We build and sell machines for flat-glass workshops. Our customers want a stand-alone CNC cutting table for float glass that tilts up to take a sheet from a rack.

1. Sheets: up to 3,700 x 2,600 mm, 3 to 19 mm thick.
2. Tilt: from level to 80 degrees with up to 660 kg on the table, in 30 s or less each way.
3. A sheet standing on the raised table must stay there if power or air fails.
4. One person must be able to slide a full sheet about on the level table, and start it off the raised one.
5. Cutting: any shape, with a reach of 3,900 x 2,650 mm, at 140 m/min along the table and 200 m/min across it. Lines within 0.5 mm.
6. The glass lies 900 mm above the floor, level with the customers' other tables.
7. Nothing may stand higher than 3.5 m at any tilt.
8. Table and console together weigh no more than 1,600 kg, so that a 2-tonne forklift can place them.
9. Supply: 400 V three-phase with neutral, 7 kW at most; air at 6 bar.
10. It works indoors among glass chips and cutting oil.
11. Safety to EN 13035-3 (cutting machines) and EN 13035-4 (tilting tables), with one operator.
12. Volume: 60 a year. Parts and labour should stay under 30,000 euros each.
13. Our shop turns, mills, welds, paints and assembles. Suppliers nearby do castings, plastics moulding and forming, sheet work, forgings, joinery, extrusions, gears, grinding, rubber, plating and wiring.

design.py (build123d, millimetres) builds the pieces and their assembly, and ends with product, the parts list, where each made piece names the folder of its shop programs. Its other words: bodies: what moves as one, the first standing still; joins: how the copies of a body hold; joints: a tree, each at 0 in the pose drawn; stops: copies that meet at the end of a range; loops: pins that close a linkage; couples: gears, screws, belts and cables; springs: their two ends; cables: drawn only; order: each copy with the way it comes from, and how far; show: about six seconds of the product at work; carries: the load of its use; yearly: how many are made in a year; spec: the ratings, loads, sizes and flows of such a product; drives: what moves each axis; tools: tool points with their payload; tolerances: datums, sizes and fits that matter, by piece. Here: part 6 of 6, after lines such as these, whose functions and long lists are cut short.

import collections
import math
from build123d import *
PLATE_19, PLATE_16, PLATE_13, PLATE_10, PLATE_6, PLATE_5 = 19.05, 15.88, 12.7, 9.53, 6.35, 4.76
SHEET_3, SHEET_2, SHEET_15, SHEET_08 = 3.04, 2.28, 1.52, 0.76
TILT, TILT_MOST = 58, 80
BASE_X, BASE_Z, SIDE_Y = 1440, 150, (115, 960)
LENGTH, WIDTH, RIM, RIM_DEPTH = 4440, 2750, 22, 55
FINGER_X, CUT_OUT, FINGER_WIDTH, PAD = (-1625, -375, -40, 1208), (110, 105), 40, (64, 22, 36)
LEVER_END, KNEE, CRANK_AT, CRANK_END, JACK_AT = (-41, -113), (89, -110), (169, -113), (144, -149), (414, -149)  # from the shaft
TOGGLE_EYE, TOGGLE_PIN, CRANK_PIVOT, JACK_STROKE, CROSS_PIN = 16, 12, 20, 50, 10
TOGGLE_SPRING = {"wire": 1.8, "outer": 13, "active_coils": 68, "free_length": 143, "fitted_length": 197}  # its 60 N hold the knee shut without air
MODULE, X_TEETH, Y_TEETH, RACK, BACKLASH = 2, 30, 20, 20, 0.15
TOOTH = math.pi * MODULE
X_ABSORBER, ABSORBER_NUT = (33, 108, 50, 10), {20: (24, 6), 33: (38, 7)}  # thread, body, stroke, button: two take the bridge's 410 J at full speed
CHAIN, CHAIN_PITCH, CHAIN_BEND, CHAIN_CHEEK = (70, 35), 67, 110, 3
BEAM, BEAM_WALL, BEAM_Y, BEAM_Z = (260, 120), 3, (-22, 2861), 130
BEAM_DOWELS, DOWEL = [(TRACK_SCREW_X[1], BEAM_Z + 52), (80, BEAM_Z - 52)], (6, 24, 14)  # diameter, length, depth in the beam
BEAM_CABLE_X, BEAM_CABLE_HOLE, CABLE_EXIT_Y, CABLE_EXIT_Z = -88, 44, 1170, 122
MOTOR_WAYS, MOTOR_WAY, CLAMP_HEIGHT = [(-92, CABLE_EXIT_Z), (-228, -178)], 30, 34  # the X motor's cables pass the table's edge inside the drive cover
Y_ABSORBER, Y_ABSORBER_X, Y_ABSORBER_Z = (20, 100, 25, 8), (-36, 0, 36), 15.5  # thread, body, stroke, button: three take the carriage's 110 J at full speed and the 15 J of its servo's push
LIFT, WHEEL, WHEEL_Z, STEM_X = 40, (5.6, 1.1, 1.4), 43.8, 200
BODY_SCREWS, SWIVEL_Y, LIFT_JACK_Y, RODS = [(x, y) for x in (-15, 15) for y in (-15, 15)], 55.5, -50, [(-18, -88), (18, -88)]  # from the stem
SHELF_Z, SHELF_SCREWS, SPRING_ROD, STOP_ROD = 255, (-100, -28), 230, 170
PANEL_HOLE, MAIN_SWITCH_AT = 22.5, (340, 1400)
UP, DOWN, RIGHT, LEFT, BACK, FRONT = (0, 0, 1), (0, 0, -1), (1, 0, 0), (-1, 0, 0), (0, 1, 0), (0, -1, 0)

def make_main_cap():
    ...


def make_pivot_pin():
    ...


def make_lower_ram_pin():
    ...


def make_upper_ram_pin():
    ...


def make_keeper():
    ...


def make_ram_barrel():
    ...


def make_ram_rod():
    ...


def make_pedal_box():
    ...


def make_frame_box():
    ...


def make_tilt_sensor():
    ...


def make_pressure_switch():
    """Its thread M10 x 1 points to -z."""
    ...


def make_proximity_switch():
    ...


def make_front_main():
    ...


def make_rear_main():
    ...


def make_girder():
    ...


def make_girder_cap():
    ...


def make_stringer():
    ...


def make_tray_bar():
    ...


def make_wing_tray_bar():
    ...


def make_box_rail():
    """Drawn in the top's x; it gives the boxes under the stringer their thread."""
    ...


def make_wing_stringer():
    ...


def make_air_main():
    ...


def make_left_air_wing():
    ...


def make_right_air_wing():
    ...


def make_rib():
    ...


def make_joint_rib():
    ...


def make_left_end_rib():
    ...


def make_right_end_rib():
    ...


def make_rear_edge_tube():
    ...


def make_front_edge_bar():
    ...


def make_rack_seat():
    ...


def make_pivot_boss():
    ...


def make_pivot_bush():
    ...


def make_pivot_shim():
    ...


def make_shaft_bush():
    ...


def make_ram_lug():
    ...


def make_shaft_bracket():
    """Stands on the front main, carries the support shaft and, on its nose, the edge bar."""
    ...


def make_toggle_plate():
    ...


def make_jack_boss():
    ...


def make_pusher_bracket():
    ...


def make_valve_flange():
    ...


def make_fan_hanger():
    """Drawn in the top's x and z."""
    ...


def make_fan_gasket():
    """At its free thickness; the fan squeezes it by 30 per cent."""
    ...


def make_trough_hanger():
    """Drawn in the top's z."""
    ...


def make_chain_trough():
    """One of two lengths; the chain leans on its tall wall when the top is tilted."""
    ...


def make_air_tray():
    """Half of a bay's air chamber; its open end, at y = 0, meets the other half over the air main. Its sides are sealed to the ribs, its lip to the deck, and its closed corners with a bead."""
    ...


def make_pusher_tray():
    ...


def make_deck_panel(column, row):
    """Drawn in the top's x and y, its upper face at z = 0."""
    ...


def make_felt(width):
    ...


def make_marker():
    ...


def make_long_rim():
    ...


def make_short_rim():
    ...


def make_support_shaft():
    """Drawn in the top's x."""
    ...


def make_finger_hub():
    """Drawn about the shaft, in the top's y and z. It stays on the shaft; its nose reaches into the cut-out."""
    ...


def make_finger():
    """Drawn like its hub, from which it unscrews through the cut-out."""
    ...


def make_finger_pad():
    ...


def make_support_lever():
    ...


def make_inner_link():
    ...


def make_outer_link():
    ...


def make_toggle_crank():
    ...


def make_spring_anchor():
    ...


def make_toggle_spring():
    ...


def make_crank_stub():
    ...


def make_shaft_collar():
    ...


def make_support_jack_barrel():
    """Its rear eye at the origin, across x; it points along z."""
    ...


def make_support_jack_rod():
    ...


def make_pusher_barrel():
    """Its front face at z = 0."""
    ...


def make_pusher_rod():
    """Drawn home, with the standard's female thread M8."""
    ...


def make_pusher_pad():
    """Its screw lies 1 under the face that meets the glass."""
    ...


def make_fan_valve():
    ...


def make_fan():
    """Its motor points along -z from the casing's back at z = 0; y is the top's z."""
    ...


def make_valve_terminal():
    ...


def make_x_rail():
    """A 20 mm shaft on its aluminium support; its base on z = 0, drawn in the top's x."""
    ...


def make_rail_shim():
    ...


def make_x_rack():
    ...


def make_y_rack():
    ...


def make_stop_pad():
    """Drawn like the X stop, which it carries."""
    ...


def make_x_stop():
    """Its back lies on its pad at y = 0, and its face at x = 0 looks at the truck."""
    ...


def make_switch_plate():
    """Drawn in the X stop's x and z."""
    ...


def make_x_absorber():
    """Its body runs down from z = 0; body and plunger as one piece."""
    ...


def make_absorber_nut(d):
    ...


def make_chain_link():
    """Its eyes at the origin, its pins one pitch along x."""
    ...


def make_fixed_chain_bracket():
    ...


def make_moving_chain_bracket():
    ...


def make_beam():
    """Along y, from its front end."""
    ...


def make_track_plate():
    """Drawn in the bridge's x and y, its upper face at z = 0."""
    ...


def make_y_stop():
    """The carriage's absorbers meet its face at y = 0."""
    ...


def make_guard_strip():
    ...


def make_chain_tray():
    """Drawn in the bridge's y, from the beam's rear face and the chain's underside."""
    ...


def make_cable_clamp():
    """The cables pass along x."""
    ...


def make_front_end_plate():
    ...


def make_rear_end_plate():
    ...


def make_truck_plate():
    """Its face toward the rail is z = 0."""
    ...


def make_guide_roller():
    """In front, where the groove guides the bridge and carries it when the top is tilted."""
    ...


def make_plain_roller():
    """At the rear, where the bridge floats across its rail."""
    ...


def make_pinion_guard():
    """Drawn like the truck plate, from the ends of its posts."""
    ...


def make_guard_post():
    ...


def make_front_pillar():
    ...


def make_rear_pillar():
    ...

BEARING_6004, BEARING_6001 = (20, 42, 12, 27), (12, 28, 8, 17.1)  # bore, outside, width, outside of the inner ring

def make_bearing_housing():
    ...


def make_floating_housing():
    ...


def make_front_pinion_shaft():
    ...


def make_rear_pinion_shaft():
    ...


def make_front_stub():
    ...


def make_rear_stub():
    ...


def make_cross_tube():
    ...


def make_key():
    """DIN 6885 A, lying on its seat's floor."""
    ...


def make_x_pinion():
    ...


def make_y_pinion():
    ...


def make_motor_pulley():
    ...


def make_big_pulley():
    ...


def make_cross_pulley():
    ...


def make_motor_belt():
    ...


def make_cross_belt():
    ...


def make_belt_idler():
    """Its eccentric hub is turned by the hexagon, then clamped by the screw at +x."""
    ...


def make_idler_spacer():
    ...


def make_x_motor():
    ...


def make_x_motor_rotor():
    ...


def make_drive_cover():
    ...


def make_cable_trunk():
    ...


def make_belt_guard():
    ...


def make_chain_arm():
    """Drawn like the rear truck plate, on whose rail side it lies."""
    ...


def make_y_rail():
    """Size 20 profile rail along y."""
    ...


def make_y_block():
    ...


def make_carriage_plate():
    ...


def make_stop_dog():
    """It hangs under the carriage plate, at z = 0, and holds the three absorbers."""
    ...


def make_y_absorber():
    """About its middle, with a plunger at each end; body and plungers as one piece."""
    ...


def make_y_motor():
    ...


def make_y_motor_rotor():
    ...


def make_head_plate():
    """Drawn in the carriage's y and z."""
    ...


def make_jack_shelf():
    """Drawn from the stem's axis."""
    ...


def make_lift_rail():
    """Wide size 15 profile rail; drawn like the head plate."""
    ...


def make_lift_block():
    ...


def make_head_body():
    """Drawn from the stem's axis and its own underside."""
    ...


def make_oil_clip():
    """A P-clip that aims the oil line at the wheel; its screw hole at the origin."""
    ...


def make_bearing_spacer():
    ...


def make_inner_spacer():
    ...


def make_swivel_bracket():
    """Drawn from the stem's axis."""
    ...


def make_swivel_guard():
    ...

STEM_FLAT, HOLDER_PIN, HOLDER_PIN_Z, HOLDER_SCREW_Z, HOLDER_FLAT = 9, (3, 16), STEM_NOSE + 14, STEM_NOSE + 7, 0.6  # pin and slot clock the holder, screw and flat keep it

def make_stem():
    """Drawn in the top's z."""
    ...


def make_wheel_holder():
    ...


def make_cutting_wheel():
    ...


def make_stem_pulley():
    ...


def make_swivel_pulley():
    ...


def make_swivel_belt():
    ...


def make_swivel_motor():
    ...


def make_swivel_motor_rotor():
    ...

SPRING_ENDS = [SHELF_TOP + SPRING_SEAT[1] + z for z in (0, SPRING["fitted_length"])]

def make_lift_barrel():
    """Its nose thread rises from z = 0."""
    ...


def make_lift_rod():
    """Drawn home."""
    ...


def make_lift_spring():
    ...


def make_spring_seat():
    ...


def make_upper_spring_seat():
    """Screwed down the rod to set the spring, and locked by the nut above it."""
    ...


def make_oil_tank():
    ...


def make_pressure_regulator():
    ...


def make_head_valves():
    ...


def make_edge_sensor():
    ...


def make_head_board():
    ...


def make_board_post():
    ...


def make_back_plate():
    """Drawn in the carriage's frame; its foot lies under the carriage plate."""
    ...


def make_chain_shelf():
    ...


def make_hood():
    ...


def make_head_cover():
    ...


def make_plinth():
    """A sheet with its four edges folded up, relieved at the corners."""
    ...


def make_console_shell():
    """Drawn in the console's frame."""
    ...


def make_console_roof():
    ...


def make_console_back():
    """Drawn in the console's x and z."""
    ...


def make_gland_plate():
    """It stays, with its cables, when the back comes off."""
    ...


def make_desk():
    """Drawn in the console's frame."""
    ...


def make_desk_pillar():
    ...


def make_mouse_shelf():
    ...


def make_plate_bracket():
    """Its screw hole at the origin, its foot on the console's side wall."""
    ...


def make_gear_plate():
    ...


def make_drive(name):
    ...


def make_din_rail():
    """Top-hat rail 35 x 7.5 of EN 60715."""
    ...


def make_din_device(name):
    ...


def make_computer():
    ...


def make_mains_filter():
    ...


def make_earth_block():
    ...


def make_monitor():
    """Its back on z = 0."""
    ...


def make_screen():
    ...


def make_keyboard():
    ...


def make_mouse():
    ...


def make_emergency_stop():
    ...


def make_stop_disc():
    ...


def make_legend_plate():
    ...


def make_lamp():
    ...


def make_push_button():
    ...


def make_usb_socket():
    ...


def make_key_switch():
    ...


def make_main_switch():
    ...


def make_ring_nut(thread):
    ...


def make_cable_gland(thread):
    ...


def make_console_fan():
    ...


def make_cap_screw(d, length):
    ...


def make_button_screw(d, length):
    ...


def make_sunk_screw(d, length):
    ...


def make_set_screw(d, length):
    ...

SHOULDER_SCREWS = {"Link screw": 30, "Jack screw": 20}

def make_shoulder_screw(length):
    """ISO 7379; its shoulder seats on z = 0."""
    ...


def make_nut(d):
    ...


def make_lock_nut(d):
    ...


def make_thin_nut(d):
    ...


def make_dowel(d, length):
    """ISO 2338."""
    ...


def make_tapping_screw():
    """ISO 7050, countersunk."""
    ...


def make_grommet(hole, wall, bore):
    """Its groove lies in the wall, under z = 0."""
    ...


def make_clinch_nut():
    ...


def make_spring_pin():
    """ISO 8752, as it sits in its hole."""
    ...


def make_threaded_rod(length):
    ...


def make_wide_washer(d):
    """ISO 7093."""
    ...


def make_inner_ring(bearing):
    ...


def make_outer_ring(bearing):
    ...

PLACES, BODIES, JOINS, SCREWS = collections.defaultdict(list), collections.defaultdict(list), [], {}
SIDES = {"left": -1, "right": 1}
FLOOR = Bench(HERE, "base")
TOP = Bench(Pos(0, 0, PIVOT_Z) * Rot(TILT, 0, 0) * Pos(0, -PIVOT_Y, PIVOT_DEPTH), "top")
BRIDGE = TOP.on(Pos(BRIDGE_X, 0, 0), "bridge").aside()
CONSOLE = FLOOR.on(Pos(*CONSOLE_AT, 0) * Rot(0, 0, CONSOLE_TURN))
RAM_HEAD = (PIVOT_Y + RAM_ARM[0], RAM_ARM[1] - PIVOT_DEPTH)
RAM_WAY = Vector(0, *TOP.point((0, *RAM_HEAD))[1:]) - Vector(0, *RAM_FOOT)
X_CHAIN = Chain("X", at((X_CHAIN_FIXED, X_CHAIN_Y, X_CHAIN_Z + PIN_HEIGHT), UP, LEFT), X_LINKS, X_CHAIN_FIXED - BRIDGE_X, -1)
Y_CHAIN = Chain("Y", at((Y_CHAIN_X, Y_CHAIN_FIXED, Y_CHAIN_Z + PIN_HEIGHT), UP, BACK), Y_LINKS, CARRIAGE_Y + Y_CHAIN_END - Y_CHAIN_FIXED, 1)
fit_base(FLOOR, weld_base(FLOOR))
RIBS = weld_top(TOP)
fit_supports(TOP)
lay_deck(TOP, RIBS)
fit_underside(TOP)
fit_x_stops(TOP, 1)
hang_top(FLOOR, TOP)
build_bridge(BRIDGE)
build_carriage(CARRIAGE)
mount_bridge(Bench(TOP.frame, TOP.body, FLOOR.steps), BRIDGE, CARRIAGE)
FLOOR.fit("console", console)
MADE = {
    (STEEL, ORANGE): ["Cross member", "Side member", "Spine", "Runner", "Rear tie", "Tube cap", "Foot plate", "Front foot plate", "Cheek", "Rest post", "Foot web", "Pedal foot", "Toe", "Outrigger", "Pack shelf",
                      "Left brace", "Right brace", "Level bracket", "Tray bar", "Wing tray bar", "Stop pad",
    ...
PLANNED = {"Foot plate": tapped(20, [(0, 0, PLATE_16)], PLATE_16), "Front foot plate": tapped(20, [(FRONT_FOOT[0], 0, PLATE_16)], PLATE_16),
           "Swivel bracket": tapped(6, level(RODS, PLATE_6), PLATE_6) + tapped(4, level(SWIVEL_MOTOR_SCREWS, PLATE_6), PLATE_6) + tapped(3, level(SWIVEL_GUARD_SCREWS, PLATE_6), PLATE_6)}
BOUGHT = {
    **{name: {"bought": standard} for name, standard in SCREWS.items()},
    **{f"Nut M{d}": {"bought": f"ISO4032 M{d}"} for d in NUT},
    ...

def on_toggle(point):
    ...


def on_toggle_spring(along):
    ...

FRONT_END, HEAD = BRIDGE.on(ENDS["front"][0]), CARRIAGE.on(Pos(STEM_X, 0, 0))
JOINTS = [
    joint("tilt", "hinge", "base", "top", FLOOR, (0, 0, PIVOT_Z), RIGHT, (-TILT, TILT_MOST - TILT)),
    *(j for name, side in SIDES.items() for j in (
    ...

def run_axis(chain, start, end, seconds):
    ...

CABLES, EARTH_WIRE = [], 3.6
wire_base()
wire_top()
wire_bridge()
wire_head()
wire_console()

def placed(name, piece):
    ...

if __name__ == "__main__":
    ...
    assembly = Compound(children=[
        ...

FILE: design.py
        *placed("Pedal box", make_pedal_box()),  # Pedal box
        *placed("Ram barrel", make_ram_barrel()),  # Ram barrel
        *placed("Ram rod", make_ram_rod()),  # Ram rod
        *placed("Lower ram pin", make_lower_ram_pin()),  # Lower ram pin
        *placed("Keeper", make_keeper()),  # Keeper
        *placed("Front main", make_front_main()),  # Front main
        *placed("Rear main", make_rear_main()),  # Rear main
        *placed("Girder", make_girder()),  # Girder
        *placed("Main cap", make_main_cap()),  # Main cap
        *placed("Stringer", make_stringer()),  # Stringer

        *placed("Tray bar", make_tray_bar()),  # Tray bar
        *placed("Wing tray bar", make_wing_tray_bar()),  # Wing tray bar
        *placed("Box rail", make_box_rail()),  # Box rail
        *placed("Air main", make_air_main()),  # Air main
        *placed("Valve flange", make_valve_flange()),  # Valve flange
        *placed("Fan hanger", make_fan_hanger()),  # Fan hanger
        *placed("Wing stringer", make_wing_stringer()),  # Wing stringer
        *placed("Left air wing", make_left_air_wing()),  # Left air wing
        *placed("Girder cap", make_girder_cap()),  # Girder cap
        *placed("Pivot boss", make_pivot_boss()),  # Pivot boss
        *placed("Pivot bush", make_pivot_bush()),  # Pivot bush
        *placed("Ram lug", make_ram_lug()),  # Ram lug
        *placed("Right air wing", make_right_air_wing()),  # Right air wing
        *placed("Rib", make_rib()),  # Rib
        *placed("Joint rib", make_joint_rib()),  # Joint rib
        *placed("Left end rib", make_left_end_rib()),  # Left end rib
        *placed("Right end rib", make_right_end_rib()),  # Right end rib
        *placed("Rear edge tube", make_rear_edge_tube()),  # Rear edge tube
        *placed("Shaft bracket", make_shaft_bracket()),  # Shaft bracket
        *placed("Front edge bar", make_front_edge_bar()),  # Front edge bar
        *placed("Toggle plate", make_toggle_plate()),  # Toggle plate
        *placed("Jack boss", make_jack_boss()),  # Jack boss
        *placed("Pusher bracket", make_pusher_bracket()),  # Pusher bracket
        *placed("Rack seat", make_rack_seat()),  # Rack seat
        *placed("Stop pad", make_stop_pad()),  # Stop pad
        *placed("Trough hanger", make_trough_hanger()),  # Trough hanger
        *placed("Shaft bush", make_shaft_bush()),  # Shaft bush
        *placed("Finger hub", make_finger_hub()),  # Finger hub
        *placed("Finger", make_finger()),  # Finger
        *placed("Finger pad", make_finger_pad()),  # Finger pad
        *placed("Shaft collar", make_shaft_collar()),  # Shaft collar
        *placed("Support shaft", make_support_shaft()),  # Support shaft
        *placed("Spring pin", make_spring_pin()),  # Spring pin
        *placed("Crank stub", make_crank_stub()),  # Crank stub
        *placed("Inner link", make_inner_link()),  # Inner link
        *placed("Support lever", make_support_lever()),  # Support lever
        *placed("Toggle crank", make_toggle_crank()),  # Toggle crank
        *placed("Spring anchor", make_spring_anchor()),  # Spring anchor
        *placed("Toggle spring", make_toggle_spring()),  # Toggle spring
        *placed("Wide washer M10", make_wide_washer(10)),  # Wide washer M10
        *placed("Outer link", make_outer_link()),  # Outer link
        *placed("Link screw", make_shoulder_screw(SHOULDER_SCREWS["Link screw"])),  # Link screw
        *placed("Support jack barrel", make_support_jack_barrel()),  # Support jack barrel
        *placed("Support jack rod", make_support_jack_rod()),  # Support jack rod
        *placed("Jack screw", make_shoulder_screw(SHOULDER_SCREWS["Jack screw"])),  # Jack screw
        *placed("Air tray", make_air_tray()),  # Air tray
        *placed("Pusher tray", make_pusher_tray()),  # Pusher tray
        *placed("Deck panel A1", make_deck_panel(0, 0)),  # Deck panel A1
        *placed("Deck panel A2", make_deck_panel(0, 1)),  # Deck panel A2
        *placed("Deck panel A3", make_deck_panel(0, 2)),  # Deck panel A3
        *placed("Deck panel B1", make_deck_panel(1, 0)),  # Deck panel B1
        *placed("Deck panel B2", make_deck_panel(1, 1)),  # Deck panel B2
        *placed("Deck panel B3", make_deck_panel(1, 2)),  # Deck panel B3
        *placed("Deck panel C1", make_deck_panel(2, 0)),  # Deck panel C1
        *placed("Deck panel C2", make_deck_panel(2, 1)),  # Deck panel C2
        *placed("Deck panel C3", make_deck_panel(2, 2)),  # Deck panel C3
        *placed("Deck panel D1", make_deck_panel(3, 0)),  # Deck panel D1
        *placed("Deck panel D2", make_deck_panel(3, 1)),  # Deck panel D2
        *placed("Deck panel D3", make_deck_panel(3, 2)),  # Deck panel D3
        *placed("Deck panel E1", make_deck_panel(4, 0)),  # Deck panel E1
        *placed("Deck panel E2", make_deck_panel(4, 1)),  # Deck panel E2
        *placed("Deck panel E3", make_deck_panel(4, 2)),  # Deck panel E3
        *placed("Tapping screw", make_tapping_screw()),  # Tapping screw
        *placed("Felt A", make_felt(0)),  # Felt A
        *placed("Felt B", make_felt(1)),  # Felt B
        *placed("Felt C", make_felt(2)),  # Felt C
        *placed("Marker", make_marker()),  # Marker
        *placed("Pusher barrel", make_pusher_barrel()),  # Pusher barrel
        *placed("Pusher rod", make_pusher_rod()),  # Pusher rod
        *placed("Pusher pad", make_pusher_pad()),  # Pusher pad
        *placed("Long rim", make_long_rim()),  # Long rim
        *placed("Short rim", make_short_rim()),  # Short rim
        *placed("Fan valve", make_fan_valve()),  # Fan valve
        *placed("Fan gasket", make_fan_gasket()),  # Fan gasket
        *placed("Fan", make_fan()),  # Fan
        *placed("Frame box", make_frame_box()),  # Frame box
        *placed("Valve terminal", make_valve_terminal()),  # Valve terminal
        *placed("Tilt sensor", make_tilt_sensor()),  # Tilt sensor
        *placed("Pressure switch", make_pressure_switch()),  # Pressure switch
        *placed("Rail shim", make_rail_shim()),  # Rail shim
        *placed("X rail", make_x_rail()),  # X rail
        *placed("X rack", make_x_rack()),  # X rack
        *placed("X stop", make_x_stop()),  # X stop
        *placed("X absorber", make_x_absorber()),  # X absorber
        *placed("X absorber nut", make_absorber_nut(X_ABSORBER[0])),  # X absorber nut
        *placed("Switch plate", make_switch_plate()),  # Switch plate
        *placed("Proximity switch", make_proximity_switch()),  # Proximity switch
        *placed("Switch nut", make_thin_nut(12)),  # Switch nut
        *placed("Pivot shim", make_pivot_shim()),  # Pivot shim
        *placed("Pivot pin", make_pivot_pin()),  # Pivot pin
        *placed("Upper ram pin", make_upper_ram_pin()),  # Upper ram pin
        *placed("Beam", make_beam()),  # Beam
        *placed("Beam dowel", make_dowel(*DOWEL[:2])),  # Beam dowel
        *placed("Beam grommet", make_grommet(BEAM_CABLE_HOLE, BEAM_WALL, 38)),  # Beam grommet
        *placed("Track plate", make_track_plate()),  # Track plate
        *placed("Guard strip", make_guard_strip()),  # Guard strip
        *placed("Chain tray", make_chain_tray()),  # Chain tray
        *placed("Y rail", make_y_rail()),  # Y rail
        *placed("Y rack", make_y_rack()),  # Y rack
        *placed("Y stop", make_y_stop()),  # Y stop
        *placed("Cross tube", make_cross_tube()),  # Cross tube
        *placed("Front stub", make_front_stub()),  # Front stub
        *placed("Rear stub", make_rear_stub()),  # Rear stub
        *placed("Bearing housing", make_bearing_housing()),  # Bearing housing
        *placed("Shaft bearing inner ring", make_inner_ring(BEARING_6004)),  # Shaft bearing inner ring
        *placed("Shaft bearing outer ring", make_outer_ring(BEARING_6004)),  # Shaft bearing outer ring
        *placed("Front pinion shaft", make_front_pinion_shaft()),  # Front pinion shaft
        *placed("Truck plate", make_truck_plate()),  # Truck plate
        *placed("Guide roller", make_guide_roller()),  # Guide roller
        *placed("Lock nut M12", make_lock_nut(12)),  # Lock nut M12
        *placed("Front pillar", make_front_pillar()),  # Front pillar
        *placed("Front end plate", make_front_end_plate()),  # Front end plate
        *placed("Plate grommet", make_grommet(MOTOR_WAY, PLATE_16, 24)),  # Plate grommet
        *placed("Cable clamp", make_cable_clamp()),  # Cable clamp
        *placed("X motor", make_x_motor()),  # X motor
        *placed("X motor rotor", make_x_motor_rotor()),  # X motor rotor
        *placed("Motor pulley", make_motor_pulley()),  # Motor pulley
        *placed("Key", make_key()),  # Key
        *placed("Big pulley", make_big_pulley()),  # Big pulley
        *placed("Motor belt", make_motor_belt()),  # Motor belt
        *placed("Belt idler", make_belt_idler()),  # Belt idler
        *placed("Cross pulley", make_cross_pulley()),  # Cross pulley
        *placed("Cross belt", make_cross_belt()),  # Cross belt
        *placed("Idler spacer", make_idler_spacer()),  # Idler spacer
        *placed("Floating housing", make_floating_housing()),  # Floating housing
        *placed("Rear pinion shaft", make_rear_pinion_shaft()),  # Rear pinion shaft
        *placed("Plain roller", make_plain_roller()),  # Plain roller
        *placed("Rear pillar", make_rear_pillar()),  # Rear pillar
        *placed("Rear end plate", make_rear_end_plate()),  # Rear end plate
        *placed("Chain arm", make_chain_arm()),  # Chain arm
        *placed("Belt guard", make_belt_guard()),  # Belt guard
        *placed("Cable trunk", make_cable_trunk()),  # Cable trunk
        *placed("Y block", make_y_block()),  # Y block
        *placed("Carriage plate", make_carriage_plate()),  # Carriage plate
        *placed("Stop dog", make_stop_dog()),  # Stop dog
        *placed("Y absorber", make_y_absorber()),  # Y absorber
        *placed("Y absorber nut", make_absorber_nut(Y_ABSORBER[0])),  # Y absorber nut
        *placed("Back plate", make_back_plate()),  # Back plate
        *placed("Pressure regulator", make_pressure_regulator()),  # Pressure regulator
        *placed("Head valves", make_head_valves()),  # Head valves
        *placed("Oil tank", make_oil_tank()),  # Oil tank
        *placed("Y motor", make_y_motor()),  # Y motor
        *placed("Y motor rotor", make_y_motor_rotor()),  # Y motor rotor
        *placed("Y pinion", make_y_pinion()),  # Y pinion
        *placed("Head plate", make_head_plate()),  # Head plate
        *placed("Lift rail", make_lift_rail()),  # Lift rail
        *placed("Lift block", make_lift_block()),  # Lift block
        *placed("Edge sensor", make_edge_sensor()),  # Edge sensor
        *placed("Board post", make_board_post()),  # Board post
        *placed("Head board", make_head_board()),  # Head board
        *placed("Head body", make_head_body()),  # Head body
        *placed("Stem bearing inner ring", make_inner_ring(BEARING_6001)),  # Stem bearing inner ring
        *placed("Stem bearing outer ring", make_outer_ring(BEARING_6001)),  # Stem bearing outer ring
        *placed("Bearing spacer", make_bearing_spacer()),  # Bearing spacer
        *placed("Inner spacer", make_inner_spacer()),  # Inner spacer
        *placed("Swivel bracket", make_swivel_bracket()),  # Swivel bracket
        *placed("Stem", make_stem()),  # Stem
        *placed("Holder pin", make_dowel(*HOLDER_PIN)),  # Holder pin
        *placed("Wheel holder", make_wheel_holder()),  # Wheel holder
        *placed("Cutting wheel", make_cutting_wheel()),  # Cutting wheel
        *placed("Stem pulley", make_stem_pulley()),  # Stem pulley
        *placed("Swivel motor", make_swivel_motor()),  # Swivel motor
        *placed("Swivel motor rotor", make_swivel_motor_rotor()),  # Swivel motor rotor
        *placed("Swivel pulley", make_swivel_pulley()),  # Swivel pulley
        *placed("Swivel belt", make_swivel_belt()),  # Swivel belt
        *placed("Swivel guard", make_swivel_guard()),  # Swivel guard
        *placed("Jack shelf", make_jack_shelf()),  # Jack shelf
        *placed("Lift barrel", make_lift_barrel()),  # Lift barrel
        *placed("Lift rod", make_lift_rod()),  # Lift rod
        *placed("Rod nut", make_thin_nut(10)),  # Rod nut
        *placed("Nut M6", make_nut(6)),  # Nut M6
        *placed("Lock nut M6", make_lock_nut(6)),  # Lock nut M6
        *placed("Spring rod", make_threaded_rod(SPRING_ROD)),  # Spring rod
        *placed("Stop rod", make_threaded_rod(STOP_ROD)),  # Stop rod
        *placed("Lift spring", make_lift_spring()),  # Lift spring
        *placed("Spring seat", make_spring_seat()),  # Spring seat
        *placed("Upper spring seat", make_upper_spring_seat()),  # Upper spring seat
        *placed("Oil clip", make_oil_clip()),  # Oil clip
        *placed("Hood", make_hood()),  # Hood
        *placed("Head cover", make_head_cover()),  # Head cover
        *placed("Chain shelf", make_chain_shelf()),  # Chain shelf
        *placed("Lock nut M5", make_lock_nut(5)),  # Lock nut M5
        *placed("X pinion", make_x_pinion()),  # X pinion
        *placed("Guard post", make_guard_post()),  # Guard post
        *placed("Pinion guard", make_pinion_guard()),  # Pinion guard
        *placed("Chain trough", make_chain_trough()),  # Chain trough
        *placed("Drive cover", make_drive_cover()),  # Drive cover
        *placed("Fixed chain bracket", make_fixed_chain_bracket()),  # Fixed chain bracket
        *placed("Chain link", make_chain_link()),  # Chain link
        *placed("Moving chain bracket", make_moving_chain_bracket()),  # Moving chain bracket
        *placed("Plinth", make_plinth()),  # Plinth
        *placed("Console shell", make_console_shell()),  # Console shell
        *placed("Plate bracket", make_plate_bracket()),  # Plate bracket
        *placed("Clinch nut M5", make_clinch_nut()),  # Clinch nut M5
        *placed("Console roof", make_console_roof()),  # Console roof
        *placed("Console grommet", make_grommet(PANEL_HOLE, SHEET_15, 8)),  # Console grommet
        *placed("Desk", make_desk()),  # Desk
        *placed("Mouse shelf", make_mouse_shelf()),  # Mouse shelf
        *placed("Desk pillar", make_desk_pillar()),  # Desk pillar
        *placed("Monitor", make_monitor()),  # Monitor
        *placed("Screen", make_screen()),  # Screen
        *placed("Computer", make_computer()),  # Computer
        *placed("Mains filter", make_mains_filter()),  # Mains filter
        *placed("Earth block", make_earth_block()),  # Earth block
        *placed("Stop disc", make_stop_disc()),  # Stop disc
        *placed("Legend plate", make_legend_plate()),  # Legend plate
        *placed("Emergency stop", make_emergency_stop()),  # Emergency stop
        *placed("Red lamp", make_lamp()),  # Red lamp
        *placed("Blue button", make_push_button()),  # Blue button
        *placed("Red button", make_push_button()),  # Red button
        *placed("USB socket", make_usb_socket()),  # USB socket
        *placed("Key switch", make_key_switch()),  # Key switch
        *placed("Ring nut M22", make_ring_nut(22)),  # Ring nut M22
        *placed("Main switch", make_main_switch()),  # Main switch
        *placed("Gear plate", make_gear_plate()),  # Gear plate
        *placed("X drive", make_drive("X drive")),  # X drive
        *placed("Y drive", make_drive("Y drive")),  # Y drive
        *placed("Swivel drive", make_drive("Swivel drive")),  # Swivel drive
        *placed("DIN rail", make_din_rail()),  # DIN rail
        *placed("Motion controller", make_din_device("Motion controller")),  # Motion controller
        *placed("Safety relay", make_din_device("Safety relay")),  # Safety relay
        *placed("Power supply", make_din_device("Power supply")),  # Power supply
        *placed("Breaker", make_din_device("Breaker")),  # Breaker
        *placed("Contactor", make_din_device("Contactor")),  # Contactor
        *placed("Motor protector", make_din_device("Motor protector")),  # Motor protector
        *placed("Pack protector", make_din_device("Pack protector")),  # Pack protector
        *placed("Terminal row", make_din_device("Terminal row")),  # Terminal row
        *placed("Gland plate", make_gland_plate()),  # Gland plate
        *placed("Cable gland M20", make_cable_gland(20)),  # Cable gland M20
        *placed("Ring nut M20", make_ring_nut(20)),  # Ring nut M20
        *placed("Cable gland M40", make_cable_gland(40)),  # Cable gland M40
        *placed("Ring nut M40", make_ring_nut(40)),  # Ring nut M40
        *placed("Console back", make_console_back()),  # Console back
        *placed("Console fan", make_console_fan()),  # Console fan
        *placed("Keyboard", make_keyboard()),  # Keyboard
        *placed("Mouse", make_mouse()),  # Mouse
        *placed("Button screw M3x6", make_button_screw(3, 6)),  # Button screw M3x6
        *placed("Button screw M4x10", make_button_screw(4, 10)),  # Button screw M4x10
        *placed("Button screw M4x12", make_button_screw(4, 12)),  # Button screw M4x12
        *placed("Button screw M4x20", make_button_screw(4, 20)),  # Button screw M4x20
        *placed("Button screw M5x6", make_button_screw(5, 6)),  # Button screw M5x6
        *placed("Button screw M5x8", make_button_screw(5, 8)),  # Button screw M5x8
        *placed("Button screw M5x10", make_button_screw(5, 10)),  # Button screw M5x10
        *placed("Button screw M5x12", make_button_screw(5, 12)),  # Button screw M5x12
        *placed("Button screw M5x16", make_button_screw(5, 16)),  # Button screw M5x16
        *placed("Button screw M6x10", make_button_screw(6, 10)),  # Button screw M6x10
        *placed("Button screw M6x16", make_button_screw(6, 16)),  # Button screw M6x16
        *placed("Cap screw M3x8", make_cap_screw(3, 8)),  # Cap screw M3x8
        *placed("Cap screw M3x16", make_cap_screw(3, 16)),  # Cap screw M3x16
        *placed("Cap screw M4x10", make_cap_screw(4, 10)),  # Cap screw M4x10
        *placed("Cap screw M4x12", make_cap_screw(4, 12)),  # Cap screw M4x12
        *placed("Cap screw M4x50", make_cap_screw(4, 50)),  # Cap screw M4x50
        *placed("Cap screw M5x8", make_cap_screw(5, 8)),  # Cap screw M5x8
        *placed("Cap screw M5x10", make_cap_screw(5, 10)),  # Cap screw M5x10
        *placed("Cap screw M5x12", make_cap_screw(5, 12)),  # Cap screw M5x12
        *placed("Cap screw M5x16", make_cap_screw(5, 16)),  # Cap screw M5x16
        *placed("Cap screw M5x35", make_cap_screw(5, 35)),  # Cap screw M5x35
        *placed("Cap screw M5x100", make_cap_screw(5, 100)),  # Cap screw M5x100
        *placed("Cap screw M6x16", make_cap_screw(6, 16)),  # Cap screw M6x16
        *placed("Cap screw M6x20", make_cap_screw(6, 20)),  # Cap screw M6x20
        *placed("Cap screw M6x25", make_cap_screw(6, 25)),  # Cap screw M6x25
        *placed("Cap screw M6x35", make_cap_screw(6, 35)),  # Cap screw M6x35
        *placed("Cap screw M8x25", make_cap_screw(8, 25)),  # Cap screw M8x25
        *placed("Cap screw M8x30", make_cap_screw(8, 30)),  # Cap screw M8x30
        *placed("Cap screw M8x35", make_cap_screw(8, 35)),  # Cap screw M8x35
        *placed("Cap screw M8x50", make_cap_screw(8, 50)),  # Cap screw M8x50
        *placed("Cap screw M8x55", make_cap_screw(8, 55)),  # Cap screw M8x55
        *placed("Cap screw M8x90", make_cap_screw(8, 90)),  # Cap screw M8x90
        *placed("Cap screw M10x12", make_cap_screw(10, 12)),  # Cap screw M10x12
        *placed("Cap screw M10x16", make_cap_screw(10, 16)),  # Cap screw M10x16
        *placed("Cap screw M10x20", make_cap_screw(10, 20)),  # Cap screw M10x20
        *placed("Cap screw M10x50", make_cap_screw(10, 50)),  # Cap screw M10x50
        *placed("Cap screw M10x80", make_cap_screw(10, 80)),  # Cap screw M10x80
        *placed("Cap screw M10x110", make_cap_screw(10, 110)),  # Cap screw M10x110
        *placed("Cap screw M10x200", make_cap_screw(10, 200)),  # Cap screw M10x200
        *placed("Set screw M4x5", make_set_screw(4, 5)),  # Set screw M4x5
        *placed("Set screw M4x6", make_set_screw(4, 6)),  # Set screw M4x6
        *placed("Set screw M5x6", make_set_screw(5, 6)),  # Set screw M5x6
        *placed("Set screw M5x10", make_set_screw(5, 10)),  # Set screw M5x10
        *placed("Set screw M8x10", make_set_screw(8, 10)),  # Set screw M8x10
        *placed("Set screw M12x16", make_set_screw(12, 16)),  # Set screw M12x16
        *placed("Sunk screw M4x16", make_sunk_screw(4, 16)),  # Sunk screw M4x16
        *placed("Sunk screw M5x16", make_sunk_screw(5, 16)),  # Sunk screw M5x16
        *placed("Sunk screw M5x30", make_sunk_screw(5, 30)),  # Sunk screw M5x30
        *placed("Sunk screw M6x20", make_sunk_screw(6, 20)),  # Sunk screw M6x20
        *placed("Sunk screw M6x30", make_sunk_screw(6, 30)),  # Sunk screw M6x30
        *placed("Sunk screw M8x30", make_sunk_screw(8, 30)),  # Sunk screw M8x30
        *placed("Sunk screw M8x35", make_sunk_screw(8, 35)),  # Sunk screw M8x35
    ])

product = {
    "name": "Tilting CNC float glass cutting table",
    "yearly": 60,
    "pieces": {**{name: {"folder": name.lower().replace(" ", "_"), "material": material, "finish": finish, **({"threads": PLANNED[name]} if name in PLANNED else {})}
                  for (material, finish), names in MADE.items() for name in names}, **BOUGHT},
    "bodies": dict(BODIES),
    "joins": JOINS,
    "joints": JOINTS,
    "stops": [{"joint": "tilt", "at": -TILT, "between": ["Girder-1", "Rest pad-1"]}],
    "loops": [*({"between": [f"{name} rod", "top"], "at": TOP.point((side * BASE_X, *RAM_HEAD)), "axis": RIGHT} for name, side in SIDES.items()),
              {"between": ["jack rod", "toggle crank"], "at": TOP.point(on_toggle(CRANK_END)), "axis": RIGHT},
              {"between": ["toggle link", "supports"], "at": TOP.point(on_toggle(LEVER_END)), "axis": RIGHT},
              *({"between": [chain.bodies[-1], chain.ends[1]], "at": chain.bench.point((chain.reach, 0, 2 * CHAIN_BEND)), "axis": chain.bench.way(BACK)} for chain in (X_CHAIN, Y_CHAIN))],
    "couples": [{"follows": "front pinion", "drive": "X", "ratio": 360 / (X_TEETH * TOOTH), "between": ["X pinion-1", "X rack-1"]},
                {"follows": "X rotor", "drive": "front pinion", "between": ["Motor pulley-1", "Big pulley-1"], "belt": "Motor belt-1"},
                {"follows": "cross shaft", "drive": "front pinion", "between": ["Cross pulley-2", "Cross pulley-1"], "belt": "Cross belt-1"},
                {"follows": "rear pinion", "drive": "cross shaft", "between": ["Cross pulley-3", "Cross pulley-4"], "belt": "Cross belt-2"},
                {"follows": "rear pinion", "drive": "X", "ratio": 360 / (X_TEETH * TOOTH), "between": ["X pinion-2", "X rack-2"]},
                {"follows": "Y rotor", "drive": "Y", "ratio": 360 / (Y_TEETH * TOOTH), "between": ["Y pinion-1", "Y rack-1"]},
                {"follows": "swivel rotor", "drive": "swivel", "between": ["Swivel pulley-1", "Stem pulley-1"], "belt": "Swivel belt-1"}],
    "springs": [{"copy": "Lift spring-1", "from": ["carriage", HEAD.point((*RODS[0], SPRING_ENDS[0]))], "to": ["head", HEAD.point((*RODS[0], SPRING_ENDS[1]))]},
                {"copy": "Toggle spring-1", "from": ["toggle crank", on_toggle_spring(0)], "to": ["top", on_toggle_spring(TOGGLE_SPRING["fitted_length"])]}],
    "drives": [{"joint": "tilt", "by": ["Ram barrel-1", "Ram rod-1"], "rated": 16600, "peak": 19400, "speed": 5, "brake": True},
               {"joint": "support jack", "by": ["Support jack barrel-1", "Support jack rod-1"], "rated": 410, "peak": 480, "speed": 100},
               *({"joint": f"{name} pusher", "by": [f"Pusher barrel-{k}", f"Pusher rod-{k}"], "rated": 480, "peak": 480, "speed": 100} for k, name in enumerate(SIDES, 1)),
               {"joint": "X", "by": ["X motor-1", "X motor rotor-1"], "rated": 640, "peak": 1900, "speed": 2333, "brake": True},
               {"joint": "Y", "by": ["Y motor-1", "Y motor rotor-1"], "rated": 200, "peak": 600, "speed": 3333, "brake": True},
               {"joint": "lift", "by": ["Lift barrel-1", "Lift rod-1"], "rated": 250, "peak": 290, "speed": 300},
               {"joint": "swivel", "by": ["Swivel motor-1", "Swivel motor rotor-1"], "rated": 0.32, "peak": 0.95, "speed": 18000}],
    "tools": [{"on": "Cutting wheel-1", "at": HEAD.point((0, 0, WHEEL_Z - WHEEL[0] / 2)), "payload_kg": 0},
              {"on": "Felt B-1", "at": TOP.point((0, WIDTH / 2, 0)), "payload_kg": 660}],
    "carries": [{"on": [f"Finger pad-{k + 1}" for k in range(len(FINGER_X))], "newtons": 6400, "way": TOP.way(FRONT)}],  # the rated load, standing on its edge at full tilt
    "cables": CABLES,
    "order": FLOOR.steps,
    "show": [{"move": {"tilt": 0.02 - TILT}, "seconds": 2},
             {"move": {"support jack": -JACK_STROKE}, "seconds": 0.4},
             *run_axis(Y_CHAIN, 0, 335, 0.3),
             *run_axis(X_CHAIN, 0, 402, 0.3),
             {"move": {"lift": -LIFT}, "seconds": 0.2},
             *run_axis(X_CHAIN, 402, 2412, 1.2),
             {"move": {"swivel": 90}, "seconds": 0.2},
             *run_axis(Y_CHAIN, 335, 1876, 1),
             {"move": {"lift": 0}, "seconds": 0.2}],
    "tolerances": {"together": [["Track plate", "Beam"], ["Outer link", "Inner link"]]},  # each pair is drilled clamped in one jig, marked, and stays a pair
    "spec": {"grams": 1470000, "volts": 400, "watts": 7000},
}
